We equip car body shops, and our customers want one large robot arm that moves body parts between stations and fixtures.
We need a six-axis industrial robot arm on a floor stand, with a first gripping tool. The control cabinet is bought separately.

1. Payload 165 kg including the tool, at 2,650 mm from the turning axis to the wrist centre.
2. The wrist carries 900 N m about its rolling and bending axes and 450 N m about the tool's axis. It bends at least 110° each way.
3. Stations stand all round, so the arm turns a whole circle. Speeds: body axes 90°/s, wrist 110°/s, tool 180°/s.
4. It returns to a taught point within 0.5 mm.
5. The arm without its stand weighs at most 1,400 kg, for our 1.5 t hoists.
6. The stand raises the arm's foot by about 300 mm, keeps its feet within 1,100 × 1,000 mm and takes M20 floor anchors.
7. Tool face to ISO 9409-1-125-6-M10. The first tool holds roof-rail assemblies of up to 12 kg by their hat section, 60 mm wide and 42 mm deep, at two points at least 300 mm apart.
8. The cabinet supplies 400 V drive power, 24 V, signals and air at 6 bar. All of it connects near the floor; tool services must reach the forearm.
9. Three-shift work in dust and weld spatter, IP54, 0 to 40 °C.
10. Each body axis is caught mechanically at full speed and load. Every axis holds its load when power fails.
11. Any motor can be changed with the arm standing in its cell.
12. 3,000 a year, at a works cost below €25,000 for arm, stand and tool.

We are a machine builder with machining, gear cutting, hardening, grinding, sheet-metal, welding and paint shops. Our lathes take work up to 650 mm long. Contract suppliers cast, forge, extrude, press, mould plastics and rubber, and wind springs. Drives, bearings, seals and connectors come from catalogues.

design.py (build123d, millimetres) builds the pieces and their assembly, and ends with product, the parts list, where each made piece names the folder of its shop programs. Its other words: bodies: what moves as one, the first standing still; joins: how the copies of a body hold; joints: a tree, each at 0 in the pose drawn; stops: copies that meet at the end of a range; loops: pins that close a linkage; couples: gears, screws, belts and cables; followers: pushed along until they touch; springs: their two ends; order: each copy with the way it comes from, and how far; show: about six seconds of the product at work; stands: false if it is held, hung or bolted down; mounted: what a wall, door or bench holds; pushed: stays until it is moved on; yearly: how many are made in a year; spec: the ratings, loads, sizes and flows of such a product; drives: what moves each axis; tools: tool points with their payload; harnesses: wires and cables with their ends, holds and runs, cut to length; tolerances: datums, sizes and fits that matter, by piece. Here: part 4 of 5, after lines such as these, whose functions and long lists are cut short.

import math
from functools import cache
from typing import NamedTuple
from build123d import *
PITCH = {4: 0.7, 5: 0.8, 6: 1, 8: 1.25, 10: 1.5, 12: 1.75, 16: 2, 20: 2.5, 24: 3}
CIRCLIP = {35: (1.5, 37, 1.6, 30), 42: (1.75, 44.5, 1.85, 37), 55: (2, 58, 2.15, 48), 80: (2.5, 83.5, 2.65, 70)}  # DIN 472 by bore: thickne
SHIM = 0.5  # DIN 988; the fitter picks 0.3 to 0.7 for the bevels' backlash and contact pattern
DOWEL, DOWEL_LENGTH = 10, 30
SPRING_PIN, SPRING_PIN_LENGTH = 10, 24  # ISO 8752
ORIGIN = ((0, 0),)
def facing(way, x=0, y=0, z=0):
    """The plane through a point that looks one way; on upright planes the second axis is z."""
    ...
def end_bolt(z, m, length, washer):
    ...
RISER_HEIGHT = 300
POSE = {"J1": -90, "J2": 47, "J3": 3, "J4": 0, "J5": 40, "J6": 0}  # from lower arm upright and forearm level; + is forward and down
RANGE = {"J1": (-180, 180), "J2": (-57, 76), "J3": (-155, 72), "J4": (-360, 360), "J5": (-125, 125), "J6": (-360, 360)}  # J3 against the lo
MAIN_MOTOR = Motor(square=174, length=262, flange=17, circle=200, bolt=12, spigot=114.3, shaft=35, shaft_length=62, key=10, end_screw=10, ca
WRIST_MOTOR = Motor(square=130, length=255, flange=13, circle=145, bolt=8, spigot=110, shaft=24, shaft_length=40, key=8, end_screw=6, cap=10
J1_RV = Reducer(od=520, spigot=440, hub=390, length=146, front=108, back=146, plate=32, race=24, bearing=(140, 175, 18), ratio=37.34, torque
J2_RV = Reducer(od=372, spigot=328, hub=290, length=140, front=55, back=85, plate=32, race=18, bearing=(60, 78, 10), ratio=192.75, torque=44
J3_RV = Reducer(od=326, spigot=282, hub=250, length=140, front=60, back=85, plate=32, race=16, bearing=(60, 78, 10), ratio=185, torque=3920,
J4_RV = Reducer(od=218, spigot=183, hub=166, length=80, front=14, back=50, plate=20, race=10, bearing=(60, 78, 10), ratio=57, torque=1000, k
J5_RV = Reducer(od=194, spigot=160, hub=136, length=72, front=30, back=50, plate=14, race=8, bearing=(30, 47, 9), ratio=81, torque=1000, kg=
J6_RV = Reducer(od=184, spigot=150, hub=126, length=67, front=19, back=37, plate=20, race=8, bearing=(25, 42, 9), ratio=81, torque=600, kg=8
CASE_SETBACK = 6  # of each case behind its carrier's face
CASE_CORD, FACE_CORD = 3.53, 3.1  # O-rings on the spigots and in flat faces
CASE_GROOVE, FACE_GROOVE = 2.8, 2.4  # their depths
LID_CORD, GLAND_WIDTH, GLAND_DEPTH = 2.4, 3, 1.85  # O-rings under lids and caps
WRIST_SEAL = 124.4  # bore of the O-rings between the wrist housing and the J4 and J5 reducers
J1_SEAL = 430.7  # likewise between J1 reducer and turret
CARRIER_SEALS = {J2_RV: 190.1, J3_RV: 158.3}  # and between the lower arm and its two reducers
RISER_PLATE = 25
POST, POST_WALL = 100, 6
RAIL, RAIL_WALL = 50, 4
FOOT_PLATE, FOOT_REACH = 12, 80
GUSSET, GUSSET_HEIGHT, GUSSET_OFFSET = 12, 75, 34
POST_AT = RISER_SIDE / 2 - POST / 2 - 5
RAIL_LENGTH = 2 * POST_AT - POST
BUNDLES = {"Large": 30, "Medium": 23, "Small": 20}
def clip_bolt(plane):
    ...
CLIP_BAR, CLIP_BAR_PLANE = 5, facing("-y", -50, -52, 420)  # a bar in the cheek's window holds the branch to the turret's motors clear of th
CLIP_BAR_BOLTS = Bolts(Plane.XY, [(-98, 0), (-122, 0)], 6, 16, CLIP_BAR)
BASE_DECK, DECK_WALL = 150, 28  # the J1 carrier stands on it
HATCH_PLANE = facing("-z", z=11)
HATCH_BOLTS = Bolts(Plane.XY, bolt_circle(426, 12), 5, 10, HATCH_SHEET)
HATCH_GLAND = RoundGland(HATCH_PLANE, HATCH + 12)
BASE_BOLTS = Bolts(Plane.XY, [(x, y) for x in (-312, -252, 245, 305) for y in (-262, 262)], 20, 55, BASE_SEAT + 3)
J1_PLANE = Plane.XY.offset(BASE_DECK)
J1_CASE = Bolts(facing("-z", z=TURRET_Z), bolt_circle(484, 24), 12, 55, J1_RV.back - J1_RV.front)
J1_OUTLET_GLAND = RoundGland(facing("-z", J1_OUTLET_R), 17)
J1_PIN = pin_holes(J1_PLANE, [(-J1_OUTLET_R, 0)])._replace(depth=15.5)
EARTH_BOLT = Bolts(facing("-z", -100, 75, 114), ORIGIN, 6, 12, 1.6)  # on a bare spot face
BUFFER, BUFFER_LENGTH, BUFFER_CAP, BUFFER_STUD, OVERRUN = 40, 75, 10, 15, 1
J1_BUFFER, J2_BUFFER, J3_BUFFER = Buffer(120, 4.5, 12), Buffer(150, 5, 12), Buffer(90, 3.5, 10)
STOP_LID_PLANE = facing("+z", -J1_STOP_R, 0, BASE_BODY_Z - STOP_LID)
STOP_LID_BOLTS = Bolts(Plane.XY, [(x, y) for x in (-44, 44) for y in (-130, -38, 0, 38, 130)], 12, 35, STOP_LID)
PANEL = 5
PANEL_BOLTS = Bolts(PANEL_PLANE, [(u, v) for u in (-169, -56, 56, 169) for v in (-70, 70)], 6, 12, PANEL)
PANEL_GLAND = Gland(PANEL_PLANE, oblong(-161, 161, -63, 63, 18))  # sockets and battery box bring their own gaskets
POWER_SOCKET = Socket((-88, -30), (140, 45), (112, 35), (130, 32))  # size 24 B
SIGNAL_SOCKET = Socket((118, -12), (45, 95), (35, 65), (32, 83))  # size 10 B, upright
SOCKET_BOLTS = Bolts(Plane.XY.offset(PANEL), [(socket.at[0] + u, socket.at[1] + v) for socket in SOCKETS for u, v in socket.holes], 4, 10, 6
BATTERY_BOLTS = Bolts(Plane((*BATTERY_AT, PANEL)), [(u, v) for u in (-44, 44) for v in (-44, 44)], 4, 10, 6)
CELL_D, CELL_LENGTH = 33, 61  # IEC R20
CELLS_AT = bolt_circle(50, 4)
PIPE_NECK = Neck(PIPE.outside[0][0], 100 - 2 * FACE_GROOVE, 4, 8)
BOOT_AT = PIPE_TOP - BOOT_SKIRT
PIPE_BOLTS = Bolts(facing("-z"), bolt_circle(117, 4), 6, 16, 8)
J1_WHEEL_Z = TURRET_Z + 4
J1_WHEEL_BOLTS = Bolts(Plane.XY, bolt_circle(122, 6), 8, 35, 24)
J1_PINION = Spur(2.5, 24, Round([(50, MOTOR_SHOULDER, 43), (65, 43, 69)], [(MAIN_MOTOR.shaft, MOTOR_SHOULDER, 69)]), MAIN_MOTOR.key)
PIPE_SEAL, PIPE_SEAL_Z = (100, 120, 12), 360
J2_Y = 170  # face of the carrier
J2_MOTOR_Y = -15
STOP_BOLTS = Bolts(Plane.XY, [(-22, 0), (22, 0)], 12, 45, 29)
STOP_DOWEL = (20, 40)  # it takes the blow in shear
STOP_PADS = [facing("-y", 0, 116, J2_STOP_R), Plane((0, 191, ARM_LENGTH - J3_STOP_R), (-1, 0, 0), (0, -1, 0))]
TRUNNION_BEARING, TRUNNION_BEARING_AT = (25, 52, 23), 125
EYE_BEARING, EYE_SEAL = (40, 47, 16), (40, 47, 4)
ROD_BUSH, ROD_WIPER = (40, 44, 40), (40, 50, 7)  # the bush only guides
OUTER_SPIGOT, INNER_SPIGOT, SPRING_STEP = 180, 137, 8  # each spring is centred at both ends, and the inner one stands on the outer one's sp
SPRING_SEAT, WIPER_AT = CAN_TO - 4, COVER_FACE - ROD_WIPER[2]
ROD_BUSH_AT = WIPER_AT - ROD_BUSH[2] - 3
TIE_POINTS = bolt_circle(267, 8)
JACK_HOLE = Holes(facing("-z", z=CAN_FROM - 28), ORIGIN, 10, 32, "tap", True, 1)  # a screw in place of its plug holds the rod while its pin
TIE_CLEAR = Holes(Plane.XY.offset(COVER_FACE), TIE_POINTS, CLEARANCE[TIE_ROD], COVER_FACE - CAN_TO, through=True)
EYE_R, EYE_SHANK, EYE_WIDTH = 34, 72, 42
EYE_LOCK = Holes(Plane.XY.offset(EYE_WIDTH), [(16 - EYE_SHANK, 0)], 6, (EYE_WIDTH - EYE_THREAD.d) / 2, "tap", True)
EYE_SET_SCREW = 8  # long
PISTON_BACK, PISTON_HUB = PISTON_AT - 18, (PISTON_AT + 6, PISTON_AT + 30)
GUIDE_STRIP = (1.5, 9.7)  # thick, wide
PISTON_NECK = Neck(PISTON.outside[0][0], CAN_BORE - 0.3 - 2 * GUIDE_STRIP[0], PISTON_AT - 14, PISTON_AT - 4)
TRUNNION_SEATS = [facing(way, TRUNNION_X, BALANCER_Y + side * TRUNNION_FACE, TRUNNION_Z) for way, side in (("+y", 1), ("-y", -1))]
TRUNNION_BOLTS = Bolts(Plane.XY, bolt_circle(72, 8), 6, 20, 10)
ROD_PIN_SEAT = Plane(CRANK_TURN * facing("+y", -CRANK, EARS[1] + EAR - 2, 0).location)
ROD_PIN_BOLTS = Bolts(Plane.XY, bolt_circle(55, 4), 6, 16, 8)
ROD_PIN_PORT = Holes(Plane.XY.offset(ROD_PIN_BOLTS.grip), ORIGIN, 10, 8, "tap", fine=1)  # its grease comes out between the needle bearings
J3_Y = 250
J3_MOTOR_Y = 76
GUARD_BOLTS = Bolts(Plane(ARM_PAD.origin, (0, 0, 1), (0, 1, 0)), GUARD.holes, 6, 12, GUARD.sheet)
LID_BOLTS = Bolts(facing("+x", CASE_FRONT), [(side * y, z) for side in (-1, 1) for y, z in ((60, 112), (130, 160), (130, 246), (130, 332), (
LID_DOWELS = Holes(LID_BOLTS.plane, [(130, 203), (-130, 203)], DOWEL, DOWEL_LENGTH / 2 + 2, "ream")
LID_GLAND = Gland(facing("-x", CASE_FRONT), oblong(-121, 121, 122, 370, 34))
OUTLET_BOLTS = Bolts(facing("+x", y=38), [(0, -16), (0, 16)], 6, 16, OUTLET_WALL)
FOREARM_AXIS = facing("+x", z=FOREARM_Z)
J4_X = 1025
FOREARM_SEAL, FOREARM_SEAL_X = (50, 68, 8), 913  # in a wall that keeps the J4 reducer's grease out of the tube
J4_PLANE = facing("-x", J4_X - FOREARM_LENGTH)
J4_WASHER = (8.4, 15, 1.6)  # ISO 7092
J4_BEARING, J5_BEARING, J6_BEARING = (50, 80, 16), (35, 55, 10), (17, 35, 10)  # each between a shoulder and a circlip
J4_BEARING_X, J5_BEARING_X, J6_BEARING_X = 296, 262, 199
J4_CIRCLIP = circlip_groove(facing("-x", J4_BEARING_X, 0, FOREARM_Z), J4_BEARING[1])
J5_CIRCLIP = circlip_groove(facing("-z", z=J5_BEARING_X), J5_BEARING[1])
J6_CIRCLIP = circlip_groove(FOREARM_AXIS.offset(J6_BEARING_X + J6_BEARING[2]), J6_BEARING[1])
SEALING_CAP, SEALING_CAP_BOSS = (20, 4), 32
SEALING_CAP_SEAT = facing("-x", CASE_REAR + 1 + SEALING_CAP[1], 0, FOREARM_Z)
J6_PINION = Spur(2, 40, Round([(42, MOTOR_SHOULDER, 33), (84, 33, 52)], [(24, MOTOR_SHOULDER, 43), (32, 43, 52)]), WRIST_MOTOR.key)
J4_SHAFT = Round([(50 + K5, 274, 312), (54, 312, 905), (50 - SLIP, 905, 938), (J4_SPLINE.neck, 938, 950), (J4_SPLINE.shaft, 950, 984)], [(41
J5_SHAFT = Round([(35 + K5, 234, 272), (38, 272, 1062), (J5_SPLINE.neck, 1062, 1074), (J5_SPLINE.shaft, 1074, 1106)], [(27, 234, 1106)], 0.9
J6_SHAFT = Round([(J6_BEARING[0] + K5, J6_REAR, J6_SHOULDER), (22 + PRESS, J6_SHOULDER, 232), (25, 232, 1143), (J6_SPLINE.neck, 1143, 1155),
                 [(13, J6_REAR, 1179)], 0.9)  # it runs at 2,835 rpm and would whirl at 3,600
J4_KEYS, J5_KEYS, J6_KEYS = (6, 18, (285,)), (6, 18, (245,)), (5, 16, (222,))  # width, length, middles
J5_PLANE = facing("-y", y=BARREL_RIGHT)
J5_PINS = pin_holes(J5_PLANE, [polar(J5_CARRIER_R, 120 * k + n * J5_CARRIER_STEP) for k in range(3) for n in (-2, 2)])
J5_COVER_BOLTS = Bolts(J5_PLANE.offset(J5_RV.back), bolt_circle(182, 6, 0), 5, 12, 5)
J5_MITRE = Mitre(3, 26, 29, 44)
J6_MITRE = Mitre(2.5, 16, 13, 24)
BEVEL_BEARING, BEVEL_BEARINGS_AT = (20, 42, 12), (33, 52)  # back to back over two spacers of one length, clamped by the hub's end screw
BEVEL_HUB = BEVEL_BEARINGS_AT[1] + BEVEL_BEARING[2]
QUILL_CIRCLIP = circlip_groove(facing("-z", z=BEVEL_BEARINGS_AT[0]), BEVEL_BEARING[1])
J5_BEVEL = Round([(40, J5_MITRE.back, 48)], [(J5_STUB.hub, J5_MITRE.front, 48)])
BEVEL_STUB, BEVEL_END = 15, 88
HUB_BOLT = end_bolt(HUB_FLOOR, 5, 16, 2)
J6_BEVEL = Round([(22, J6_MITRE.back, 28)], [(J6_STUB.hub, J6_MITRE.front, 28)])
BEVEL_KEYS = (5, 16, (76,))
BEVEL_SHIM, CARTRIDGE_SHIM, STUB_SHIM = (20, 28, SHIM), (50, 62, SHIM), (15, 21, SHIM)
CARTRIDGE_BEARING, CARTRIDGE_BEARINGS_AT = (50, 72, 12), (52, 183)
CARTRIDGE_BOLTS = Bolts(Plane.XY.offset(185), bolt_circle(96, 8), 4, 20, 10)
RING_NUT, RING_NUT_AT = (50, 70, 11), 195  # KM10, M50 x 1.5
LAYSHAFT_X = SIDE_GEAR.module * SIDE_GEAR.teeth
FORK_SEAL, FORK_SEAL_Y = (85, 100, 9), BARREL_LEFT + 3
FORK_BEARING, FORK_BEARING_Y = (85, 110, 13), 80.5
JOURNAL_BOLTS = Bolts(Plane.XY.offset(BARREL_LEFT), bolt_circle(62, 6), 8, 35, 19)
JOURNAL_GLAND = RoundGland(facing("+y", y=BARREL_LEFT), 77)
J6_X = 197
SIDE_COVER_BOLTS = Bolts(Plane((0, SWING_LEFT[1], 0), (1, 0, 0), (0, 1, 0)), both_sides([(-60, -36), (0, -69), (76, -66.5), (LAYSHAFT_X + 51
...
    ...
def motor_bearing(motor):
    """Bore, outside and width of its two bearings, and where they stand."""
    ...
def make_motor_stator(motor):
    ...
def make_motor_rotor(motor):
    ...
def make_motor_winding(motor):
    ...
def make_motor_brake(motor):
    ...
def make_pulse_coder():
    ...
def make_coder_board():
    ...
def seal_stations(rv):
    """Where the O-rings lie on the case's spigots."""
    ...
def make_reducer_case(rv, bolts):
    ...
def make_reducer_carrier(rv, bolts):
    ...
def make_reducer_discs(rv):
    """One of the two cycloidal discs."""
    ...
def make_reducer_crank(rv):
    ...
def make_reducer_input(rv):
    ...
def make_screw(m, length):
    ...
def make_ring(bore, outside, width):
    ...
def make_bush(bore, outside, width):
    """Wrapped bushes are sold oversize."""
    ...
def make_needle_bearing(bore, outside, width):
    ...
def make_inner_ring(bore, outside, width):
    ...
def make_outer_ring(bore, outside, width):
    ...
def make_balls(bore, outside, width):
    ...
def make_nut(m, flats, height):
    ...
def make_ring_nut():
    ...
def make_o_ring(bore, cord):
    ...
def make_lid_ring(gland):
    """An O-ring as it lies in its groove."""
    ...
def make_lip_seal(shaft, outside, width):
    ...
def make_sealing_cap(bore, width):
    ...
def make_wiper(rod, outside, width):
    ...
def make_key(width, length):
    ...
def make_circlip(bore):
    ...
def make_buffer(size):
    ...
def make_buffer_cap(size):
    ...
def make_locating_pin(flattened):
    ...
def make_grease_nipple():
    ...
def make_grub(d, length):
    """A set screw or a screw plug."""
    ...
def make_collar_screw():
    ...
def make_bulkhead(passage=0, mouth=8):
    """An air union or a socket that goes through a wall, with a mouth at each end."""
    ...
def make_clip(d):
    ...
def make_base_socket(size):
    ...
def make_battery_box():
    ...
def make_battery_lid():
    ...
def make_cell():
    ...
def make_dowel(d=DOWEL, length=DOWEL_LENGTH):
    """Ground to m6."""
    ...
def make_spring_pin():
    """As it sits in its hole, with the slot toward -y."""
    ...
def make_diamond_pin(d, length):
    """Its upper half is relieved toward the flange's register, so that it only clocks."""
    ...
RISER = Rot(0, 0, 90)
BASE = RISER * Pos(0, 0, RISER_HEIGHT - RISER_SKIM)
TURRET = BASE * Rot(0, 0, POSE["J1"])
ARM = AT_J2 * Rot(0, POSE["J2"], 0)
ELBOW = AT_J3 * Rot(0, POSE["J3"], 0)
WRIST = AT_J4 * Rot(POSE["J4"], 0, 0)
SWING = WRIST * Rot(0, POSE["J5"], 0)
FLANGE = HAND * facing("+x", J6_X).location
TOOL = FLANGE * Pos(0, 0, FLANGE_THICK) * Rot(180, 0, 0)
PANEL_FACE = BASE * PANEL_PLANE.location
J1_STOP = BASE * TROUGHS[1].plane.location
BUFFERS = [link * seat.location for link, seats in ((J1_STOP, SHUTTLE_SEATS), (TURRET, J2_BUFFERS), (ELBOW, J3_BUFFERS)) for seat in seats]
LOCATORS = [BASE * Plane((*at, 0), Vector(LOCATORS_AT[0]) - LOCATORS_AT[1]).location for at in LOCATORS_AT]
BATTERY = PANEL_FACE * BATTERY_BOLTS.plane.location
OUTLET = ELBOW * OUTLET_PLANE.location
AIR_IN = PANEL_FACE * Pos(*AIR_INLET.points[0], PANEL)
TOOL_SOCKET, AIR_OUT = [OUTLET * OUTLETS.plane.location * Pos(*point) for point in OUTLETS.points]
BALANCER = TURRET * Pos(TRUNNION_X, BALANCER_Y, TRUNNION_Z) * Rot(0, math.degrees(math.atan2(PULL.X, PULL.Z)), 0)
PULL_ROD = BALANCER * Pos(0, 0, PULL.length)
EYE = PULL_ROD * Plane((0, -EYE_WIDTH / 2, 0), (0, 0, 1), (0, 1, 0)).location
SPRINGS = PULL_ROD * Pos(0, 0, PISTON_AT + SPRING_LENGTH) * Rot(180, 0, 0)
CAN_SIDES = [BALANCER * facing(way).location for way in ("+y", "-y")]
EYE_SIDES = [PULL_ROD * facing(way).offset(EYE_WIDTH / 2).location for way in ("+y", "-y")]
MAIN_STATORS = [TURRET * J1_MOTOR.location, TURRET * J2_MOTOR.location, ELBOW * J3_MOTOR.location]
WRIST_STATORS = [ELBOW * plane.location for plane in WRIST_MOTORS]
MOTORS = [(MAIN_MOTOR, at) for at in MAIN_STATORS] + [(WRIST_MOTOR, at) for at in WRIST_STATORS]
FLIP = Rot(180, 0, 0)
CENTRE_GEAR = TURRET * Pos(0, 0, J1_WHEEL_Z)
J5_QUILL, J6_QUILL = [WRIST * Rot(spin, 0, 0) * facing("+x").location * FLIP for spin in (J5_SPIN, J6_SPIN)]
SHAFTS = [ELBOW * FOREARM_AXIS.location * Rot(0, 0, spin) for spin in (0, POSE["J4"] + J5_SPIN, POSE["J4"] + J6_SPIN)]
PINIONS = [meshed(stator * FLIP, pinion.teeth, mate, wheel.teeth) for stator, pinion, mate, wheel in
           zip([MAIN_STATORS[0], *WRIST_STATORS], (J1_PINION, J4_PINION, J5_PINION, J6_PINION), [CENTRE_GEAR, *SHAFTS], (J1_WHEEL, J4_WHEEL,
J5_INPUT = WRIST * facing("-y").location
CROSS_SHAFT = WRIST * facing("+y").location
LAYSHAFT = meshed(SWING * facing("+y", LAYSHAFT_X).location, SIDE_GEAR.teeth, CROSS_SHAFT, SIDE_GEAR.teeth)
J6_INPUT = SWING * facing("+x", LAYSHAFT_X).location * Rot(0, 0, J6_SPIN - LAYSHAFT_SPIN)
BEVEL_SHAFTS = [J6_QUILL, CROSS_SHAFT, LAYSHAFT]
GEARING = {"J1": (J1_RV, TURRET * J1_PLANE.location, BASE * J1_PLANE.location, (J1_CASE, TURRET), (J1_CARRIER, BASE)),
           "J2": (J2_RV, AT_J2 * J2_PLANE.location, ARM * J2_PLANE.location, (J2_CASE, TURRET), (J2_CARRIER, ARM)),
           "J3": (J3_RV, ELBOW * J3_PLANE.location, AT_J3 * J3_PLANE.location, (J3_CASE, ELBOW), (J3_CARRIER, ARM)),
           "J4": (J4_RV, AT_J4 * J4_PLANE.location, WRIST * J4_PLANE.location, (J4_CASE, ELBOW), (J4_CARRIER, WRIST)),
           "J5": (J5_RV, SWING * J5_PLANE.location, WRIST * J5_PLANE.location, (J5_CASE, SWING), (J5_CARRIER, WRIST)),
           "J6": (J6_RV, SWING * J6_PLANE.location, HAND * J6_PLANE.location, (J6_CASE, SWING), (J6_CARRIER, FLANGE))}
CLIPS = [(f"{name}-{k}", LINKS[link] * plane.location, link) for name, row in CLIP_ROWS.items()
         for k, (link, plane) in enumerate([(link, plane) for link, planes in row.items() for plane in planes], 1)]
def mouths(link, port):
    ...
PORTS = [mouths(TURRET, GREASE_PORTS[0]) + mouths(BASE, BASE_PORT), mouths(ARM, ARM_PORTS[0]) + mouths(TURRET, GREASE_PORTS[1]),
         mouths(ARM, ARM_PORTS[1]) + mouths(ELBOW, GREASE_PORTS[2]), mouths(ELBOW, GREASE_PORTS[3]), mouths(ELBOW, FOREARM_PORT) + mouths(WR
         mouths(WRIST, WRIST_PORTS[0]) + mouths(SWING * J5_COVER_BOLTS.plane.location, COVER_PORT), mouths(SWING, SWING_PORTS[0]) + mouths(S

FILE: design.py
# Blackened screws are class 12.9, plated ones 10.9. The earth screw has a toothed washer; all others in metal parts go in with locking compound.
# In and on cast aluminium they are tightened to only 27 N m (M8), 54 (M10) and 93 (M12).
SCREWS = {"Base screw": (BASE_BOLTS, BASE),
          "Earth screw": (EARTH_BOLT, BASE),
          "Stop lid screw": (STOP_LID_BOLTS, BASE * STOP_LID_PLANE.location),
          "Clip bar screw": (CLIP_BAR_BOLTS, TURRET * CLIP_BAR_PLANE.location),
          "Panel screw": (PANEL_BOLTS, BASE),
          "Bottom cover screw": (HATCH_BOLTS, BASE * HATCH_PLANE.location),
          "Socket screw": (SOCKET_BOLTS, PANEL_FACE),
          "Battery box screw": (BATTERY_BOLTS, PANEL_FACE),
          "Battery lid screw": (end_bolt(BATTERY_BOLTS.grip, 4, 10, 4), BATTERY),
          "Pipe screw": (PIPE_BOLTS, BASE * J1_PLANE.location),
          "Centre gear screw": (J1_WHEEL_BOLTS, CENTRE_GEAR),
          **{f"{axis} case screw": row[3] for axis, row in GEARING.items()},
          **{f"{axis} carrier screw": row[4] for axis, row in GEARING.items()},
          "Main motor screw": (MAIN_MOTOR.bolts(Plane.XY), *MAIN_STATORS),
          "Wrist motor screw": (WRIST_MOTOR.bolts(Plane.XY), *WRIST_STATORS),
          "Main cap screw": (MAIN_MOTOR.cap_bolts, *MAIN_STATORS),
          "Wrist cap screw": (WRIST_MOTOR.cap_bolts, *WRIST_STATORS),
          "J1 pinion screw": (end_bolt(J1_PINION.bore[2], 10, 25, 3), PINIONS[0]),
          "Wrist pinion screw": (end_bolt(J6_PINION.bore[2], 6, 20, 2.5), *PINIONS[1:]),
          "J5 bevel screw": (end_bolt(-J5_MITRE.front, 6, 16, 2.5), J5_INPUT * FLIP),
          "J6 bevel screw": (end_bolt(-J6_MITRE.front, 5, 12, 2), J6_INPUT * FLIP),
          "Hub screw": (HUB_BOLT, *BEVEL_SHAFTS),
          "Journal screw": (JOURNAL_BOLTS, CROSS_SHAFT),
          "Trunnion screw": (TRUNNION_BOLTS, *[TURRET * seat.location for seat in TRUNNION_SEATS]),
          "Rod pin screw": (ROD_PIN_BOLTS, ARM * ROD_PIN_SEAT.location),
          "Stop screw": (STOP_BOLTS, *[ARM * pad.location for pad in STOP_PADS]),
          "Guard screw": (GUARD_BOLTS, ARM),
          "Clip screw": (clip_bolt(Plane.XY), *[place for _, place, _ in CLIPS]),
          "Forearm screw": (LID_BOLTS, ELBOW),
          "Outlet screw": (OUTLET_BOLTS, OUTLET),
          "Cartridge screw": (CARTRIDGE_BOLTS, WRIST * facing("-x").location),
          "J5 cover screw": (J5_COVER_BOLTS, SWING),
          "Side cover screw": (SIDE_COVER_BOLTS, SWING),
          "Tool screw": (TOOL_BOLTS, TOOL),
          "Clamp screw": (CLAMP_BOLTS, TOOL)}


def screw_places(name):
    bolts, *frames = SCREWS[name]
    return [frame * place for frame in frames for place in bolts.places]


def screws(name):
    return copies(make_screw(SCREWS[name][0].m, SCREWS[name][0].length), screw_places(name))


def washers(name, bore, outside, thickness):
    return copies(make_ring(bore, outside, thickness), [place * Pos(0, 0, -thickness) for place in screw_places(name)])


def copies(piece, places):
    return [place * piece for place in places]


def along(frames, stations):
    return [frame * Pos(0, 0, z) for frame in frames for z in stations]


def spring_pins(link, holes):
    """Their slots lie in the line of the load."""
    return copies(make_spring_pin(), [link * holes.plane.location * Plane((u, v, -SPRING_PIN_LENGTH / 2), (u, v, 0)).location for u, v in holes.points])


def reducer(axis, part):
    """The placed copies of one part of an axis' reducer."""
    rv, case, carrier, (case_bolts, _), (carrier_bolts, _) = GEARING[axis]
    if part == "case":
        return [case * make_reducer_case(rv, case_bolts)]
    if part == "carrier":
        return [carrier * make_reducer_carrier(rv, carrier_bolts)]
    if part == "bearing":
        return copies(make_ring(rv.hub - 2 * rv.race, rv.hub, rv.race), along([case], (rv.plate, rv.discs[1])))
    if part == "input bearing":
        return copies(make_ring(*rv.bearing), along([carrier], rv.bearings_at))
    if part == "disc":
        return copies(make_reducer_discs(rv), along([carrier], (0, (rv.discs[1] - rv.discs[0]) / 2)))
    if part == "crank":
        return copies(make_reducer_crank(rv), [carrier * Pos(*point) for point in rv.cranks])
    if part == "carrier O-ring":
        return [carrier * Pos(0, 0, CASE_GROOVE - CASE_CORD / 2) * make_o_ring(CARRIER_SEALS[rv], CASE_CORD)]
    if part == "seal":
        return [case * Pos(0, 0, CASE_SETBACK + 1) * make_lip_seal(rv.hub, rv.hub + 8, 6)]
    return copies(make_o_ring(rv.spigot - 2 * CASE_GROOVE, CASE_CORD), along([case], seal_stations(rv)))


if __name__ == "__main__":
    feet = [RISER * Rot(0, 0, turn) * Pos(POST_AT, y) for turn in (0, 180) for y in (-POST_AT, POST_AT)]
    rail_heights = (FOOT_PLATE + RAIL / 2, RISER_HEIGHT - RISER_PLATE - RAIL / 2)
    rails = [RISER * Rot(0, 0, turn) * facing("+x", -RAIL_LENGTH / 2, POST_AT, z).location for z in rail_heights for turn in (0, 90, 180, 270)]
    gussets = [foot * facing("-y", POST / 2, y + GUSSET / 2, FOOT_PLATE).location for foot in feet for y in (-GUSSET_OFFSET, GUSSET_OFFSET)]
    stops = [ARM * pad.location for pad in STOP_PADS]
    motor_backs = [at * Pos(0, 0, motor.length) for motor, at in MOTORS]
    cartridge = WRIST * facing("-x").location
    clamps = [TOOL * Pos(x, 0) for x in (-CLAMP_X, CLAMP_X)]
    squeezed = FACE_GROOVE - FACE_CORD / 2
    assembly = Compound(children=[
        RISER * Pos(0, 0, RISER_HEIGHT - RISER_PLATE) * make_riser_plate(),  # Riser plate-1
        *copies(make_riser_foot(), feet),  # Riser foot
        *copies(make_riser_post(), along(feet, [FOOT_PLATE])),  # Riser post
        *copies(make_riser_rail(), rails),  # Riser rail
        *copies(make_riser_gusset(), gussets),  # Riser gusset
        BASE * make_base(),  # Base-1
        *washers("Base screw", 21, 37, 3),  # Base washer
        *washers("Earth screw", 6.4, 11, EARTH_BOLT.grip),  # Earth washer
        LOCATORS[0] * make_locating_pin(False),  # Round locating pin-1
        LOCATORS[1] * make_locating_pin(True),  # Flattened locating pin-1
        J1_STOP * make_stop_shuttle(),  # J1 stop shuttle-1
        BASE * STOP_LID_PLANE.location * make_stop_lid(),  # J1 stop lid-1
        PANEL_FACE * make_connector_panel(),  # Connector panel-1
        PANEL_FACE * make_lid_ring(PANEL_GLAND),  # Panel O-ring-1
        BASE * HATCH_PLANE.location * make_bottom_cover(),  # Bottom cover-1
        BASE * HATCH_GLAND.place * make_o_ring(*HATCH_GLAND.ring),  # Bottom cover O-ring-1
        BASE * J1_PLANE.location * J1_OUTLET_GLAND.place * make_o_ring(*J1_OUTLET_GLAND.ring),  # J1 outlet O-ring-1
        *copies(make_bulkhead(6), [AIR_IN, AIR_OUT]),  # Air union
        PANEL_FACE * Pos(*POWER_SOCKET.at, PANEL) * make_base_socket(POWER_SOCKET),  # Power socket-1
        PANEL_FACE * Pos(*SIGNAL_SOCKET.at, PANEL) * make_base_socket(SIGNAL_SOCKET),  # Signal socket-1
        BATTERY * make_battery_box(),  # Battery box-1
        BATTERY * Pos(0, 0, BATTERY_BOLTS.grip) * make_battery_lid(),  # Battery lid-1
        *copies(make_cell(), [BATTERY * Pos(u, v, BATTERY_BOLTS.grip - CELL_LENGTH) for u, v in CELLS_AT]),  # Backup cell
        BASE * J1_PLANE.location * make_cable_pipe(),  # Cable pipe-1
        BASE * J1_PLANE.offset(BOOT_AT).location * make_pipe_boot(),  # Pipe boot-1
        BASE * J1_PLANE.offset((PIPE_NECK.start + PIPE_NECK.end) / 2).location * make_o_ring(PIPE_NECK.d, FACE_CORD),  # Pipe O-ring-1
        TURRET * make_turret(),  # Turret-1
        TURRET * CLIP_BAR_PLANE.location * make_clip_bar(),  # Clip bar-1
        TURRET * J1_CASE.plane.offset(CASE_GROOVE - CASE_CORD / 2).location * make_o_ring(J1_SEAL, CASE_CORD),  # J1 reducer O-ring-1
        TURRET * facing("-z", z=PIPE_SEAL_Z).location * make_lip_seal(*PIPE_SEAL),  # Pipe seal-1
        CENTRE_GEAR * make_j1_centre_gear(),  # J1 centre gear-1
        PINIONS[0] * make_j1_pinion(),  # J1 pinion-1
        *washers("J1 pinion screw", 10.5, 45, 3),  # J1 pinion washer
        ARM * make_lower_arm(),  # Lower arm-1
        ARM * GUARD_BOLTS.plane.location * make_cable_guard(),  # Cable guard-1
        *copies(make_stop_block(), stops),  # Stop block
        *copies(make_dowel(*STOP_DOWEL), along(stops, [-STOP_DOWEL[1] / 2])),  # Stop dowel
        *copies(make_buffer(J1_BUFFER), BUFFERS[:2]),  # Stop buffer
        *copies(make_buffer_cap(J1_BUFFER), BUFFERS[:2]),  # Stop buffer cap
        *copies(make_buffer(J2_BUFFER), BUFFERS[2:4]),  # J2 stop buffer
        *copies(make_buffer_cap(J2_BUFFER), BUFFERS[2:4]),  # J2 stop buffer cap
        *copies(make_buffer(J3_BUFFER), BUFFERS[4:]),  # J3 stop buffer
        *copies(make_buffer_cap(J3_BUFFER), BUFFERS[4:]),  # J3 stop buffer cap
        BALANCER * make_balancer_can(),  # Balancer can-1
        *copies(make_can_boss(), CAN_SIDES),  # Can boss
        *copies(make_inner_ring(*TRUNNION_BEARING), along(CAN_SIDES, [TRUNNION_BEARING_AT])),  # Trunnion bearing inner
        *copies(make_outer_ring(*TRUNNION_BEARING), along(CAN_SIDES, [TRUNNION_BEARING_AT])),  # Trunnion bearing outer
        *copies(make_balls(*TRUNNION_BEARING), along(CAN_SIDES, [TRUNNION_BEARING_AT])),  # Trunnion bearing rollers
        BALANCER * make_front_cover(),  # Balancer front cover-1
        BALANCER * make_rear_cover(),  # Balancer rear cover-1
        BALANCER * JACK_HOLE.plane.location * make_grub(10, 8),  # Jack hole plug-1
        *copies(make_tie_rod(), [BALANCER * Pos(*point) for point in TIE_POINTS]),  # Tie rod
        *copies(make_nut(10, 16, 8.4), [BALANCER * TIE_CLEAR.plane.location * Pos(*point) for point in TIE_POINTS]),  # Tie rod nut
        BALANCER * Pos(0, 0, ROD_BUSH_AT) * make_bush(*ROD_BUSH),  # Rod bush-1
        BALANCER * Pos(0, 0, WIPER_AT) * make_wiper(*ROD_WIPER),  # Rod wiper-1
        *copies(make_needle_bearing(*EYE_BEARING), along(EYE_SIDES, [-EYE_SEAL[2] - EYE_BEARING[2]])),  # Rod eye bearing
        *copies(make_lip_seal(*EYE_SEAL), along(EYE_SIDES, [-EYE_SEAL[2]])),  # Rod eye seal
        PULL_ROD * make_balancer_rod(),  # Balancer rod-1
        PULL_ROD * make_piston(),  # Spring piston-1
        PULL_ROD * Pos(0, 0, PISTON_NECK.start) * make_ring(PISTON_NECK.d, PISTON_NECK.d + 2 * GUIDE_STRIP[0], GUIDE_STRIP[1]),  # Piston guide strip-1
        PULL_ROD * Pos(0, 0, PISTON_HUB[0] - 19) * make_nut(24, 36, 19),  # Piston nut-1
        EYE * make_rod_eye(),  # Rod eye-1
        EYE * Pos(*EYE_LOCK.points[0], EYE_WIDTH - EYE_LOCK.depth + EYE_SET_SCREW) * make_grub(EYE_LOCK.d, EYE_SET_SCREW),  # Rod eye set screw-1
        SPRINGS * make_outer_spring(),  # Outer spring-1
        SPRINGS * Pos(0, 0, SPRING_STEP) * make_inner_spring(),  # Inner spring-1
        *copies(make_trunnion(), [TURRET * seat.location for seat in TRUNNION_SEATS]),  # Trunnion
        ARM * ROD_PIN_SEAT.location * make_rod_pin(),  # Rod pin-1
        ELBOW * make_elbow_housing(),  # Elbow housing-1
        *copies(make_dowel(), [ELBOW * LID_DOWELS.plane.location * Pos(*point, -DOWEL_LENGTH / 2) for point in LID_DOWELS.points]),  # Forearm dowel
        OUTLET * make_outlet_bracket(),  # Outlet bracket-1
        TOOL_SOCKET * make_bulkhead(),  # Tool socket-1
        ELBOW * make_forearm(),  # Forearm-1
        *washers("Forearm screw", 10.5, 20, LID_BOLTS.washer),  # Forearm washer
        *washers("J4 case screw", *J4_WASHER),  # J4 washer
        *washers("J4 carrier screw", *J4_WASHER),  # J4 washer
        ELBOW * LID_GLAND.plane.location * make_lid_ring(LID_GLAND),  # Gear case O-ring-1
        ELBOW * FOREARM_AXIS.offset(FOREARM_SEAL_X).location * make_lip_seal(*FOREARM_SEAL),  # Forearm seal-1
        PINIONS[1] * make_j4_pinion(),  # J4 pinion-1
        PINIONS[2] * make_j5_pinion(),  # J5 pinion-1
        PINIONS[3] * make_j6_pinion(),  # J6 pinion-1
        *washers("Wrist pinion screw", 6.4, 30, 2.5),  # End washer
        *washers("J5 bevel screw", 6.4, 30, 2.5),  # End washer
        *washers("J6 bevel screw", 5.3, 19, 2),  # J6 bevel washer
        *washers("Hub screw", 5.3, 19, HUB_BOLT.grip),  # J6 bevel washer
        SHAFTS[0] * make_j4_wheel(),  # J4 wheel-1
        SHAFTS[1] * make_j5_wheel(),  # J5 wheel-1
        SHAFTS[1] * make_j5_wheel_spacer(),  # J5 wheel spacer-1
        SHAFTS[2] * make_j6_wheel(),  # J6 wheel-1
        SHAFTS[0] * make_j4_shaft(),  # J4 shaft-1
        SHAFTS[0] * make_j4_shaft_end(),  # J4 shaft end-1
        SHAFTS[1] * make_j5_shaft(),  # J5 shaft-1
        SHAFTS[1] * make_j5_shaft_end(),  # J5 shaft end-1
        SHAFTS[2] * make_j6_shaft(),  # J6 shaft-1
        SHAFTS[2] * make_j6_shaft_end(),  # J6 shaft end-1
        ELBOW * J4_CIRCLIP.plane.location * make_circlip(J4_BEARING[1]),  # J4 shaft circlip-1
        SHAFTS[0] * J5_CIRCLIP.plane.location * make_circlip(J5_BEARING[1]),  # J5 shaft circlip-1
        ELBOW * J6_CIRCLIP.plane.location * make_circlip(J6_BEARING[1]),  # J6 shaft circlip-1

        SHAFTS[2] * Pos(0, 0, J6_BEARING_X) * FLIP * make_collar_screw(),  # J6 shaft screw-1
        ELBOW * SEALING_CAP_SEAT.location * make_sealing_cap(*SEALING_CAP),  # Sealing cap-1
        *copies(make_key(*J4_KEYS[:2]), [SHAFTS[0] * seat.location for seat in key_seats(wheel_seat(J4_SHAFT, J4_KEYS), J4_KEYS)]),  # Tube key
        *copies(make_key(*J5_KEYS[:2]), [SHAFTS[1] * seat.location for seat in key_seats(wheel_seat(J5_SHAFT, J5_KEYS), J5_KEYS)]),  # Tube key
        *copies(make_key(*J6_KEYS[:2]), [SHAFTS[2] * seat.location for seat in key_seats(wheel_seat(J6_SHAFT, J6_KEYS), J6_KEYS)]),  # Shaft key
        *copies(make_key(*BEVEL_KEYS[:2]), [shaft * key_seats(BEVEL_STUB, BEVEL_KEYS)[0].location for shaft in BEVEL_SHAFTS]),  # Shaft key
        SHAFTS[0] * Pos(0, 0, J4_BEARING_X) * make_inner_ring(*J4_BEARING),  # J4 shaft bearing inner-1
        SHAFTS[0] * Pos(0, 0, J4_BEARING_X) * make_outer_ring(*J4_BEARING),  # J4 shaft bearing outer-1
        SHAFTS[0] * Pos(0, 0, J4_BEARING_X) * make_balls(*J4_BEARING),  # J4 shaft bearing balls-1
        SHAFTS[1] * Pos(0, 0, J5_BEARING_X) * make_inner_ring(*J5_BEARING),  # J5 shaft bearing inner-1
        SHAFTS[1] * Pos(0, 0, J5_BEARING_X) * make_outer_ring(*J5_BEARING),  # J5 shaft bearing outer-1
        SHAFTS[1] * Pos(0, 0, J5_BEARING_X) * make_balls(*J5_BEARING),  # J5 shaft bearing balls-1
        SHAFTS[2] * Pos(0, 0, J6_BEARING_X) * make_inner_ring(*J6_BEARING),  # J6 shaft bearing inner-1
        SHAFTS[2] * Pos(0, 0, J6_BEARING_X) * make_outer_ring(*J6_BEARING),  # J6 shaft bearing outer-1
        SHAFTS[2] * Pos(0, 0, J6_BEARING_X) * make_balls(*J6_BEARING),  # J6 shaft bearing balls-1
        WRIST * make_wrist_housing(),  # Wrist housing-1
        *copies(make_o_ring(WRIST_SEAL, FACE_CORD), [WRIST * face.offset(squeezed).location for face in (J4_PLANE, J5_PLANE)]),  # Wrist O-ring
        cartridge * make_bearing_cartridge(),  # Bearing cartridge-1
        *copies(make_inner_ring(*CARTRIDGE_BEARING), along([cartridge], CARTRIDGE_BEARINGS_AT)),  # Cartridge bearing inner
        *copies(make_outer_ring(*CARTRIDGE_BEARING), along([cartridge], CARTRIDGE_BEARINGS_AT)),  # Cartridge bearing outer
        *copies(make_balls(*CARTRIDGE_BEARING), along([cartridge], CARTRIDGE_BEARINGS_AT)),  # Cartridge bearing balls
        J5_QUILL * make_j5_bevel_shaft(),  # J5 bevel shaft-1
        J5_QUILL * Pos(0, 0, RING_NUT_AT) * make_ring_nut(),  # Bearing nut-1
        J5_INPUT * make_j5_bevel_gear(),  # J5 bevel gear-1
        *copies(make_j6_bevel_shaft(), BEVEL_SHAFTS),  # J6 bevel shaft
        *copies(make_inner_ring(*BEVEL_BEARING), along(BEVEL_SHAFTS, BEVEL_BEARINGS_AT)),  # Bevel bearing inner
        *copies(make_outer_ring(*BEVEL_BEARING), along(BEVEL_SHAFTS, BEVEL_BEARINGS_AT)),  # Bevel bearing outer
        *copies(make_balls(*BEVEL_BEARING), along(BEVEL_SHAFTS, BEVEL_BEARINGS_AT)),  # Bevel bearing balls
        *copies(make_inner_spacer(), BEVEL_SHAFTS),  # Inner spacer
        *copies(make_outer_spacer(), BEVEL_SHAFTS),  # Outer spacer
        *copies(make_circlip(BEVEL_BEARING[1]), [J6_QUILL * QUILL_CIRCLIP.plane.location, LAYSHAFT * Pos(0, 0, BEVEL_HUB)]),  # Circlip
        *copies(make_ring(*BEVEL_SHIM), [*along(BEVEL_SHAFTS, [BEVEL_BEARINGS_AT[0] - SHIM]), J5_INPUT * Pos(0, 0, J5_BEVEL.outside[0][2])]),  # Bevel shim
        J5_QUILL * Pos(0, 0, CARTRIDGE_BEARINGS_AT[0] - SHIM) * make_ring(*CARTRIDGE_SHIM),  # Cartridge shim-1
        J6_INPUT * Pos(0, 0, J6_BEVEL.outside[0][2]) * make_ring(*STUB_SHIM),  # J6 input shim-1
        J6_QUILL * make_j6_coupling(),  # J6 coupling-1
        *copies(make_side_gear(), BEVEL_SHAFTS[1:]),  # Side gear
        J6_INPUT * make_j6_bevel_gear(),  # J6 bevel gear-1
        SWING * make_swing_body(),  # Swing body-1
        *spring_pins(WRIST, J5_PINS),  # Carrier pin
        *spring_pins(BASE, J1_PIN),  # Carrier pin
        CROSS_SHAFT * make_fork_journal(),  # Fork journal-1
        WRIST * JOURNAL_GLAND.place * make_o_ring(*JOURNAL_GLAND.ring),  # Journal O-ring-1
        CROSS_SHAFT * Pos(0, 0, FORK_BEARING_Y) * make_inner_ring(*FORK_BEARING),  # Fork bearing inner-1
        CROSS_SHAFT * Pos(0, 0, FORK_BEARING_Y) * make_outer_ring(*FORK_BEARING),  # Fork bearing outer-1
        CROSS_SHAFT * Pos(0, 0, FORK_BEARING_Y) * make_balls(*FORK_BEARING),  # Fork bearing balls-1
        SWING * facing("+y", y=FORK_SEAL_Y).location * make_lip_seal(*FORK_SEAL),  # Side seal-1
        SWING * SIDE_COVER_BOLTS.plane.location * make_side_cover(),  # Side cover-1
        SWING * SIDE_GLAND.plane.location * make_lid_ring(SIDE_GLAND),  # Side cover O-ring-1
        SWING * J5_COVER_BOLTS.plane.location * make_j5_cover(),  # J5 cover-1
        FLANGE * make_tool_flange(),  # Tool flange-1
        FLANGE * Pos(*FLANGE_DOWEL_AT, -FLANGE_DOWEL[1] / 2) * make_diamond_pin(*FLANGE_DOWEL),  # Flange dowel-1
        TOOL * make_tool_pilot(),  # Tool pilot-1
        TOOL * Pos(0, 0, -TOOL_PLATE) * make_tool_plate(),  # Tool plate-1
        FLANGE * Pos(*TOOL_DOWEL.points[0], FLANGE_THICK - DOWEL_LENGTH / 2) * make_dowel(),  # Tool dowel-1
        *copies(make_clamp_body(), clamps),  # Power clamp body
        *copies(make_clamp_arm(), clamps),  # Power clamp arm
        TOOL * Pos(0, WORK_Y, WORK_Z) * make_roof_rail(),  # Roof rail-1
        TOOL * Pos(WORK_X, WORK_Y, WORK_Z - WORK_PILLAR.sheet) * Rot(0, 0, 90) * make_pillar(),  # Pillar-1
        TOOL * Pos(HOOP_X, HOOP_Y, WORK_Z - HOOP / 2) * make_grab_frame(),  # Grab frame-1
        *copies(make_motor_stator(MAIN_MOTOR), MAIN_STATORS),  # Main motor stator
        *copies(make_motor_rotor(MAIN_MOTOR), [PINIONS[0] * FLIP, *MAIN_STATORS[1:]]),  # Main motor rotor
        *copies(make_motor_winding(MAIN_MOTOR), along(MAIN_STATORS, (24, MAIN_MOTOR.length - 100))),  # Main motor winding
        *copies(make_ring(*motor_bearing(MAIN_MOTOR)[0]), along(MAIN_STATORS, motor_bearing(MAIN_MOTOR)[1])),  # Main motor bearing
        *copies(make_motor_brake(MAIN_MOTOR), MAIN_STATORS),  # Main motor brake
        *copies(make_o_ring(MAIN_MOTOR.seal, FACE_CORD), along(MAIN_STATORS, [squeezed])),  # Main motor O-ring
        *copies(make_main_encoder_cap(), motor_backs[:3]),  # Main encoder cap
        *copies(make_lid_ring(MAIN_MOTOR.cap_gland), [back * FLIP for back in motor_backs[:3]]),  # Main cap O-ring
        *copies(make_motor_stator(WRIST_MOTOR), WRIST_STATORS),  # Wrist motor stator
        *copies(make_motor_rotor(WRIST_MOTOR), [pinion * FLIP for pinion in PINIONS[1:]]),  # Wrist motor rotor
        *copies(make_motor_winding(WRIST_MOTOR), along(WRIST_STATORS, (24, WRIST_MOTOR.length - 100))),  # Wrist motor winding
        *copies(make_ring(*motor_bearing(WRIST_MOTOR)[0]), along(WRIST_STATORS, motor_bearing(WRIST_MOTOR)[1])),  # Wrist motor bearing
        *copies(make_motor_brake(WRIST_MOTOR), WRIST_STATORS),  # Wrist motor brake
        *copies(make_o_ring(WRIST_MOTOR.seal, FACE_CORD), along(WRIST_STATORS, [squeezed])),  # Wrist motor O-ring
        *copies(make_wrist_encoder_cap(), motor_backs[3:]),  # Wrist encoder cap
        *copies(make_lid_ring(WRIST_MOTOR.cap_gland), [back * FLIP for back in motor_backs[3:]]),  # Wrist cap O-ring
        *copies(make_pulse_coder(), motor_backs[:3]),  # Main motor encoder
        *copies(make_coder_board(), motor_backs[:3]),  # Main motor encoder board
        *copies(make_pulse_coder(), motor_backs[3:]),  # Wrist motor encoder
        *copies(make_coder_board(), motor_backs[3:]),  # Wrist motor encoder board
        *reducer("J1", "case"),  # J1 reducer case
        *reducer("J1", "carrier"),  # J1 reducer carrier
        *reducer("J1", "bearing"),  # J1 reducer main bearing
        *reducer("J1", "input bearing"),  # J1 reducer input bearing
        *reducer("J1", "disc"),  # J1 reducer disc
        *reducer("J1", "crank"),  # J1 reducer crank
        *reducer("J1", "seal"),  # J1 reducer seal
        *reducer("J2", "case"),  # J2 reducer case
        *reducer("J2", "carrier"),  # J2 reducer carrier
        *reducer("J2", "bearing"),  # J2 reducer main bearing
        *reducer("J2", "input bearing"),  # J2 reducer input bearing
        *reducer("J2", "disc"),  # J2 reducer disc
        *reducer("J2", "crank"),  # J2 reducer crank
        *reducer("J2", "seal"),  # J2 reducer seal
        *reducer("J2", "O-ring"),  # J2 reducer O-ring
        *reducer("J2", "carrier O-ring"),  # J2 carrier O-ring
        *reducer("J3", "case"),  # J3 reducer case
        *reducer("J3", "carrier"),  # J3 reducer carrier
        *reducer("J3", "bearing"),  # J3 reducer main bearing
        *reducer("J3", "input bearing"),  # J3 reducer input bearing
        *reducer("J3", "disc"),  # J3 reducer disc
        *reducer("J3", "crank"),  # J3 reducer crank
        *reducer("J3", "seal"),  # J3 reducer seal
        *reducer("J3", "O-ring"),  # J3 reducer O-ring
        *reducer("J3", "carrier O-ring"),  # J3 carrier O-ring
        *reducer("J4", "case"),  # J4 reducer case
        *reducer("J4", "carrier"),  # J4 reducer carrier
        *reducer("J4", "bearing"),  # J4 reducer main bearing
        *reducer("J4", "input bearing"),  # J4 reducer input bearing
        *reducer("J4", "disc"),  # J4 reducer disc
        *reducer("J4", "crank"),  # J4 reducer crank
        *reducer("J4", "seal"),  # J4 reducer seal
        *reducer("J4", "O-ring"),  # J4 reducer O-ring
        *reducer("J5", "case"),  # J5 reducer case
        *reducer("J5", "carrier"),  # J5 reducer carrier
        *reducer("J5", "bearing"),  # J5 reducer main bearing
        *reducer("J5", "input bearing"),  # J5 reducer input bearing
        *reducer("J5", "disc"),  # J5 reducer disc
        *reducer("J5", "crank"),  # J5 reducer crank
        *reducer("J5", "seal"),  # J5 reducer seal
        *reducer("J5", "O-ring"),  # J5 reducer O-ring
        *reducer("J6", "case"),  # J6 reducer case
        *reducer("J6", "carrier"),  # J6 reducer carrier
        *reducer("J6", "bearing"),  # J6 reducer main bearing
        *reducer("J6", "input bearing"),  # J6 reducer input bearing
        *reducer("J6", "disc"),  # J6 reducer disc
        *reducer("J6", "crank"),  # J6 reducer crank
        *reducer("J6", "seal"),  # J6 reducer seal
        *reducer("J6", "O-ring"),  # J6 reducer O-ring
        TURRET * J1_PLANE.location * make_reducer_input(J1_RV),  # J1 reducer input gear-1
        MAIN_STATORS[1] * Pos(0, 0, J2_MOTOR_Y - J2_Y) * make_reducer_input(J2_RV),  # J2 reducer input gear-1
        MAIN_STATORS[2] * Pos(0, 0, J3_MOTOR_Y - J3_Y) * make_reducer_input(J3_RV),  # J3 reducer input gear-1
        SHAFTS[0] * Pos(0, 0, J4_X) * FLIP * make_reducer_input(J4_RV),  # J4 reducer input gear-1
        WRIST * J5_PLANE.location * make_reducer_input(J5_RV),  # J5 reducer input gear-1
        J6_INPUT * Pos(0, 0, J6_X - LAYSHAFT_X) * FLIP * make_reducer_input(J6_RV),  # J6 reducer input gear-1
        *copies(make_grease_nipple(), [inlet for inlet, _ in PORTS] + mouths(ARM * ROD_PIN_SEAT.location, ROD_PIN_PORT)),  # Grease nipple
        *copies(make_grub(10, 8), [outlet for _, outlet in PORTS]),  # Grease plug
        *copies(make_clip(BUNDLES["Large"]), [place for name, place, _ in CLIPS if "Large" in name]),  # Large cable clip
        *copies(make_clip(BUNDLES["Medium"]), [place for name, place, _ in CLIPS if "Medium" in name]),  # Medium cable clip
        *copies(make_clip(BUNDLES["Small"]), [place for name, place, _ in CLIPS if "Small" in name]),  # Small cable clip
        *screws("Base screw"),  # Base screw
        *screws("Earth screw"),  # Earth screw
        *screws("Stop lid screw"),  # Stop lid screw
        *screws("Clip bar screw"),  # Clip bar screw
        *screws("Panel screw"),  # Panel screw
        *screws("Bottom cover screw"),  # Bottom cover screw
        *screws("Socket screw"),  # Socket screw
        *screws("Battery box screw"),  # Battery box screw
        *screws("Battery lid screw"),  # Battery lid screw
        *screws("Pipe screw"),  # Pipe screw
        *screws("Centre gear screw"),  # Centre gear screw
        *screws("J1 case screw"),  # J1 case screw
        *screws("J1 carrier screw"),  # J1 carrier screw
        *screws("J2 case screw"),  # J2 case screw
        *screws("J2 carrier screw"),  # J2 carrier screw
        *screws("J3 case screw"),  # J3 case screw
        *screws("J3 carrier screw"),  # J3 carrier screw
        *screws("J4 case screw"),  # J4 case screw
        *screws("J4 carrier screw"),  # J4 carrier screw
        *screws("J5 case screw"),  # J5 case screw
        *screws("J5 carrier screw"),  # J5 carrier screw
        *screws("J6 case screw"),  # J6 case screw
        *screws("J6 carrier screw"),  # J6 carrier screw
        *screws("Main motor screw"),  # Main motor screw
        *screws("Wrist motor screw"),  # Wrist motor screw
        *screws("Main cap screw"),  # Main cap screw
        *screws("Wrist cap screw"),  # Wrist cap screw
        *screws("J1 pinion screw"),  # J1 pinion screw
        *screws("Wrist pinion screw"),  # Wrist pinion screw
        *screws("J5 bevel screw"),  # J5 bevel screw
        *screws("J6 bevel screw"),  # J6 bevel screw
        *screws("Hub screw"),  # Hub screw
        *screws("Journal screw"),  # Journal screw
        *screws("Trunnion screw"),  # Trunnion screw
        *screws("Rod pin screw"),  # Rod pin screw
        *screws("Stop screw"),  # Stop screw
        *screws("Guard screw"),  # Guard screw
        *screws("Clip screw"),  # Clip screw
        *screws("Forearm screw"),  # Forearm screw
        *screws("Outlet screw"),  # Outlet screw
        *screws("Cartridge screw"),  # Cartridge screw
        *screws("J5 cover screw"),  # J5 cover screw
        *screws("Side cover screw"),  # Side cover screw
        *screws("Tool screw"),  # Tool screw
        *screws("Clamp screw"),  # Clamp screw
    ])


# ---------------------------------------------------------------- product

YELLOW, BLACK, RISER_GREY, RED, OXIDE = "#e6c216 paint", "#1d1d20 paint", "#b4b594 paint", "#c0101c plastic", "#7a2f14 paint"
GEAR_STEEL, S235, A356 = "case-hardening steel 16MnCr5", "mild steel S235", "aluminium A356"
MAIN_SERVO = "AC servo motor 5.5 kW, 400 V, 30 N m at stall with 20 A, 83 N m peak, 3500 rpm, flange 174, with brake 35 N m and absolute encoder"
WRIST_SERVO = "AC servo motor 2.5 kW, 400 V, 12 N m at stall with 8 A, 35 N m peak, 3500 rpm, flange 130, with brake 12 N m and absolute encoder"
WORK = "car roof rail with pillar and grab hoops, from the body shop"
POWER_CLAMP = "toggle-locking power clamp, size 40, with fixed jaw and arm"
CELL_HOLDER = "panel battery holder with lid and built-in 0.5 A fuse, 4 x D, 6 V"


def spot(frame, *at):
    return [round(v, 3) for v in (frame * Pos(*at or (0, 0, 0))).position]


def way(frame, *toward):
    return [round(v, 6) for v in (frame * Pos(*toward or (0, 0, 1))).position - frame.position]


def of(name, *numbers):
    return [f"{name}-{n}" for n in numbers]


def every(name, count):
    return of(name, *range(1, count + 1))


def one(*names):
    return [f"{name}-1" for name in names]


def set_of(name, *sets):
    """The screws of that name: all, or those of the given sets, counted from 1."""
    bolts, *frames = SCREWS[name]
    count = len(bolts.points)
    return [f"{name}-{(n - 1) * count + k + 1}" for n in sets or range(1, len(frames) + 1) for k in range(count)]


def thread(d, start, end, male=False, pitch=0, points=ORIGIN):
    return [{"male": male, "d": d, "pitch": pitch or PITCH[d], "from": [*p, start], "to": [*p, end]} for p in points]


def made(material, finish, *names, **more):
    return {name: {"folder": name.lower().replace(" ", "_"), "material": material, "finish": finish, **more} for name in names}


def bought(name, material, finish, grams, **more):
    return {"bought": name, "material": material, "finish": finish, "grams": round(grams, 1), **more}


def o_ring(bore, cord):
    return bought(f"O-ring {bore:g} x {cord}, NBR 70", "rubber NBR", "black rubber", bore * cord ** 2 / 320)


def lid_ring(gland):
    return o_ring(round(sketch(gland.outline).wire().length / math.pi - LID_CORD), LID_CORD)


def bush(size):
    bore, outside, width = size
    return bought(f"wrapped composite bush {bore} x {outside} x {width}", "mild steel strip with sintered bronze and PTFE lining", "tin-plated steel",
                  (outside ** 2 - bore ** 2) * width / 168)


def circlip(bore, grams):
    thickness, groove, width, _ = CIRCLIP[bore]
    return bought(f"bore circlip DIN 472 {bore} x {thickness}, groove {groove} x {width}", "spring steel", "blackened steel", grams, flexible=True)


def shim(size):
    bore, outside, thickness = size
    return bought(f"shim ring DIN 988 {bore} x {outside} x {thickness}", "steel", "bright steel", (outside ** 2 - bore ** 2) * thickness / 162)


def lip_seal(size, grams):
    return bought(f"rotary shaft seal {' x '.join(map(str, size))}, type A, nbr", "rubber", "black rubber", grams)


def bearing(name, number, size, grams, kind="deep groove", element="ball"):
    sold = f"{kind} {element} bearing {number}, {' x '.join(map(str, size))}"
    return {f"{name} {ring}": bought(sold, "bearing steel", "ground steel", grams * share) for ring, share in (("inner", 0.3), (f"{element}s", 0.25), ("outer", 0.45))}


def crash_buffer(name, size, grams):
    sold = f"single-use crash buffer {BUFFER} x {BUFFER_LENGTH}, {size.kilonewtons} kN over 50 mm, stud M{size.stud} x {BUFFER_STUD}"
    return {name: bought(sold, "steel", YELLOW, grams, threads=thread(size.stud, 0, -BUFFER_STUD, True)), f"{name} cap": bought(sold, "TPU", "black rubber", 19)}


def motor_pieces(kind, motor, sold, kg):
    parts = {"stator": ("steel", "#141416 paint", 0.53), "rotor": ("steel", "ground steel", 0.24), "winding": ("copper", "copper", 0.05),
             "bearing": ("bearing steel", "ground steel", 0.012), "brake": ("steel", "blackened steel", 0.09),
             "encoder": ("aluminium", "aluminium", 0.014), "encoder board": ("FR4", "green plastic", 0.001)}
    pieces = {f"{kind} motor {part}": bought(sold, material, finish, 1000 * kg * share) for part, (material, finish, share) in parts.items()}
    pieces[f"{kind} motor stator"]["threads"] = thread(4, motor.length, motor.length - 9, points=motor.cap_bolts.points)
    pieces[f"{kind} motor rotor"]["threads"] = thread(motor.end_screw, -motor.shaft_length, 20 - motor.shaft_length)
    return {**pieces, f"{kind} motor O-ring": o_ring(motor.seal, FACE_CORD), f"{kind} cap O-ring": lid_ring(motor.cap_gland)}


def reducer_pieces(axis):
    rv, _, _, _, (bolts, _) = GEARING[axis]
    sold = f"two-stage cycloidal reducer {rv.od} x {rv.length}, ratio {rv.ratio}, {rv.torque} N m, with angular contact main bearings"
    grams, ring = 1000 * rv.kg, 0.02 * (rv.hub - rv.race) * rv.race ** 2
    parts = {"case": ("steel", BLACK, 0.38 * grams - ring), "carrier": ("steel", "blackened steel", 0.41 * grams - ring), "main bearing": ("bearing steel", "ground steel", ring),
             "disc": ("bearing steel", "bright steel", 0.07 * grams), "crank": ("steel", "ground steel", 0.01 * grams), "seal": ("rubber NBR", "black rubber", 0.06 * rv.hub),
             "input gear": ("steel", "ground steel", 0.04 * grams), "input bearing": ("bearing steel", "ground steel", (rv.bearing[1] ** 2 - rv.bore ** 2) * rv.bearing[2] / 240)}
    pieces = {f"{axis} reducer {part}": bought(sold, *row) for part, row in parts.items()}
    pieces[f"{axis} reducer O-ring"] = o_ring(J1_SEAL if rv is J1_RV else rv.spigot - 2 * CASE_GROOVE, CASE_CORD)
    threads = {"carrier": thread(bolts.m, 0, bolts.tapped.depth, points=bolts.points)}
    if rv is J1_RV:
        threads["carrier"] += thread(PIPE_BOLTS.m, 0, PIPE_BOLTS.tapped.depth, points=PIPE_BOLTS.points)
        threads["input gear"] = thread(J1_WHEEL_BOLTS.m, J1_WHEEL_Z - BASE_DECK, J1_WHEEL_Z - BASE_DECK - J1_WHEEL_BOLTS.tapped.depth, points=J1_WHEEL_BOLTS.points)
    if rv is J5_RV:
        threads = {"case": thread(J5_COVER_BOLTS.m, rv.back, rv.back - 11, points=J5_COVER_BOLTS.points), "input gear": thread(6, -24, -8)}
    if rv is J6_RV:
        threads["input gear"] = thread(5, rv.length + 16, rv.length + 3)
    for part, tapped in threads.items():
        pieces[f"{axis} reducer {part}"]["threads"] = tapped
    return pieces


def motor_unit(kind, n):
    """What stands still in a motor."""
    return [*[f"{kind} motor {part}-{n}" for part in ("stator", "brake", "encoder", "encoder board")], *of(f"{kind} motor winding", 2 * n - 1, 2 * n)]


def mounted_motor(kind, n):
    return [*motor_unit(kind, n), f"{kind} motor O-ring-{n}", f"{kind} encoder cap-{n}", f"{kind} cap O-ring-{n}", *set_of(f"{kind} motor screw", n), *set_of(f"{kind} cap screw", n)]


def case_parts(axis):
    return [f"{axis} reducer case-1", f"{axis} reducer seal-1", *every(f"{axis} reducer main bearing", 2)]


def carrier_parts(axis):
    return [f"{axis} reducer carrier-1", *every(f"{axis} reducer disc", 2), *every(f"{axis} reducer crank", 3), *every(f"{axis} reducer input bearing", 2)]


def case_side(axis):
    return case_parts(axis) + set_of(f"{axis} case screw") + one(f"{axis} reducer O-ring")


def carrier_side(axis):
    return carrier_parts(axis) + set_of(f"{axis} carrier screw")


def clips(link):
    return [copy for k, (name, _, on) in enumerate(CLIPS, 1) if on == link for copy in (name, f"Clip screw-{k}")]


def ports(*numbers):
    return of("Grease nipple", *numbers) + of("Grease plug", *numbers)


def outers(name, *numbers, elements="balls"):
    return of(f"{name} outer", *numbers) + of(f"{name} {elements}", *numbers)


def whole(name, n=1, elements="balls"):
    return outers(name, n, elements=elements) + of(f"{name} inner", n)


def on_bevel_shaft(n):
    return [f"J6 bevel shaft-{n}", f"Bevel shim-{n}", f"Inner spacer-{n}", f"Shaft key-{n + 1}", *of("Bevel bearing inner", 2 * n - 1, 2 * n),
            f"J6 bevel washer-{n + 1}", f"Hub screw-{n}"]


def hinge(name, on, moves, frame, *axis):
    joint = {"name": name, "type": "hinge", "on": on, "moves": moves, "at": spot(frame), "axis": way(frame, *axis)}
    return {**joint, "range": [end - POSE[name] for end in RANGE[name]]} if name in RANGE else joint


def spindle(name, on, frame, *axis):
    return hinge(name, on, name, frame, *axis)


def couple(follows, drive, ratio, follower, driver):
    return {"follows": follows, "drive": drive, "ratio": ratio, "between": [follower, driver]}


def geared(follows, axis, ratio):
    return {**couple(follows, axis, ratio, f"{axis} reducer input gear-1", f"{axis} reducer carrier-1"), "unit": True}


def put(names, frame=Pos(), travel=60, toward=(0, 0, 1)):
    return {"put": [names] if isinstance(names, str) else names, "from": way(frame, *toward), "travel": travel}


def group(name, first, *steps):
    return {"group": name, "steps": [{"put": [first] if isinstance(first, str) else first}, *steps]}


def screw_in(name, n=1, more=5):
    bolts = SCREWS[name][0]
    return put(set_of(name, n), screw_places(name)[(n - 1) * len(bolts.points)], bolts.length + more)


DOWN, FORE, AFT, LEFT, RIGHT = (0, 0, -1), (1, 0, 0), (-1, 0, 0), (0, 1, 0), (0, -1, 0)
J4_WASHERS = every("J4 washer", 32)[:16], every("J4 washer", 32)[16:]  # of the case, of the carrier
LOCATING_PINS = one("Round locating pin", "Flattened locating pin")
*J5_CARRIER_PINS, J1_CARRIER_PIN = every("Carrier pin", len(J5_PINS.points) + 1)


def fit_motor(kind, n, stator, *pinion):
    name = f"{kind.lower()} motor {n}"
    return [group(name, [*motor_unit(kind, n), f"{kind} motor rotor-{n}", *of(f"{kind} motor bearing", 2 * n - 1, 2 * n)],
                  put(f"{kind} cap O-ring-{n}", stator), put(f"{kind} encoder cap-{n}", stator), screw_in(f"{kind} cap screw", n),
                  put(f"{kind} motor O-ring-{n}", stator, 80, DOWN), *pinion),
            put(f"@{name}", stator, 130), screw_in(f"{kind} motor screw", n)]


def fit_wrist_motor(n):
    return fit_motor("Wrist", n, WRIST_STATORS[n - 1], put(f"J{n + 3} pinion-1", PINIONS[n]), put(f"End washer-{n}", PINIONS[n], 70), screw_in("Wrist pinion screw", n, 60))


def reducer_group(axis, *steps):
    seal = put(f"{axis} reducer O-ring-1", GEARING[axis][1], 90, DOWN if axis == "J5" else (0, 0, 1))
    return group(f"{axis} reducer", [*case_parts(axis), *carrier_parts(axis), f"{axis} reducer input gear-1"], seal, *steps)


def fit_clips():
    """They go round the harness as it is laid."""
    under_balancer = [way(TURRET, 0, 100, 0), way(TURRET, -400, 0, 20)]
    return [{"put": [copy], "path": under_balancer} if name == "Small cable clip-1" else step
            for k, (name, place, _) in enumerate(CLIPS, 1) for copy, step in ((name, put(name, place, 30)), (f"Clip screw-{k}", screw_in("Clip screw", k)))]


def buffers(*numbers):
    """Counted from J1 to J3."""
    return [f"Stop {part}-{n}" if n <= 2 else f"J{(n + 1) // 2} stop {part}-{2 - n % 2}" for part in ("buffer", "buffer cap") for n in numbers]


def fit_buffers(*numbers):
    return [put(buffers(n), BUFFERS[n - 1], 20) for n in numbers]


def fit_nipple(n):
    return put(f"Grease nipple-{n}", PORTS[n - 1][0], 20)


def fit_plug(n):
    return put(f"Grease plug-{n}", PORTS[n - 1][1], 20)


def fit_ports(n):
    return [fit_nipple(n), fit_plug(n)]


def fit_bevel_bearings(n, toward=(0, 0, 1)):
    """The pair of one bevel shaft, with its spacers."""
    shaft, (first, second) = BEVEL_SHAFTS[n - 1], (2 * n - 1, 2 * n)[::toward[2]]
    parts = whole("Bevel bearing", first), f"Outer spacer-{n}", f"Inner spacer-{n}", whole("Bevel bearing", second)
    return [put(part, shaft, 90, toward) for part in parts]


def fit_hub(n, hub, travel=60):
    return [put(part, BEVEL_SHAFTS[n - 1], travel) for part in (hub, f"J6 bevel washer-{n + 1}", f"Hub screw-{n}")]


def pressed(*pairs):
    return [[a, b, "press"] for a, b in pairs]


def riser_welds():
    """Fillet welds, made before the riser is painted."""
    rail_posts = (2, 3, 4, 1) * 2
    return [[a, b, "weld"] for n in range(1, 5) for a in [f"Riser post-{n}"] for b in ("Riser plate-1", f"Riser foot-{n}", *of("Riser gusset", 2 * n - 1, 2 * n))] + \
           [[f"Riser gusset-{k}", f"Riser foot-{(k + 1) // 2}", "weld"] for k in range(1, 9)] + \
           [[f"Riser rail-{k}", f"Riser post-{post}", "weld"] for k, n in enumerate(rail_posts, 1) for post in (n, n % 4 + 1)] + \
           [[f"Riser rail-{k}", "Riser plate-1", "weld"] for k in range(5, 9)]


ROBOT_STEPS = [
    group("shuttle", "J1 stop shuttle-1", *fit_buffers(1, 2)), put("@shuttle", travel=130), put("J1 stop lid-1", travel=90), screw_in("Stop lid screw"),
    group("pipe", "Cable pipe-1", put("Pipe O-ring-1", travel=240)),
    reducer_group("J1", put("@pipe", BASE, 240, DOWN), screw_in("Pipe screw"), put("J1 centre gear-1", travel=100), screw_in("Centre gear screw", more=70)),
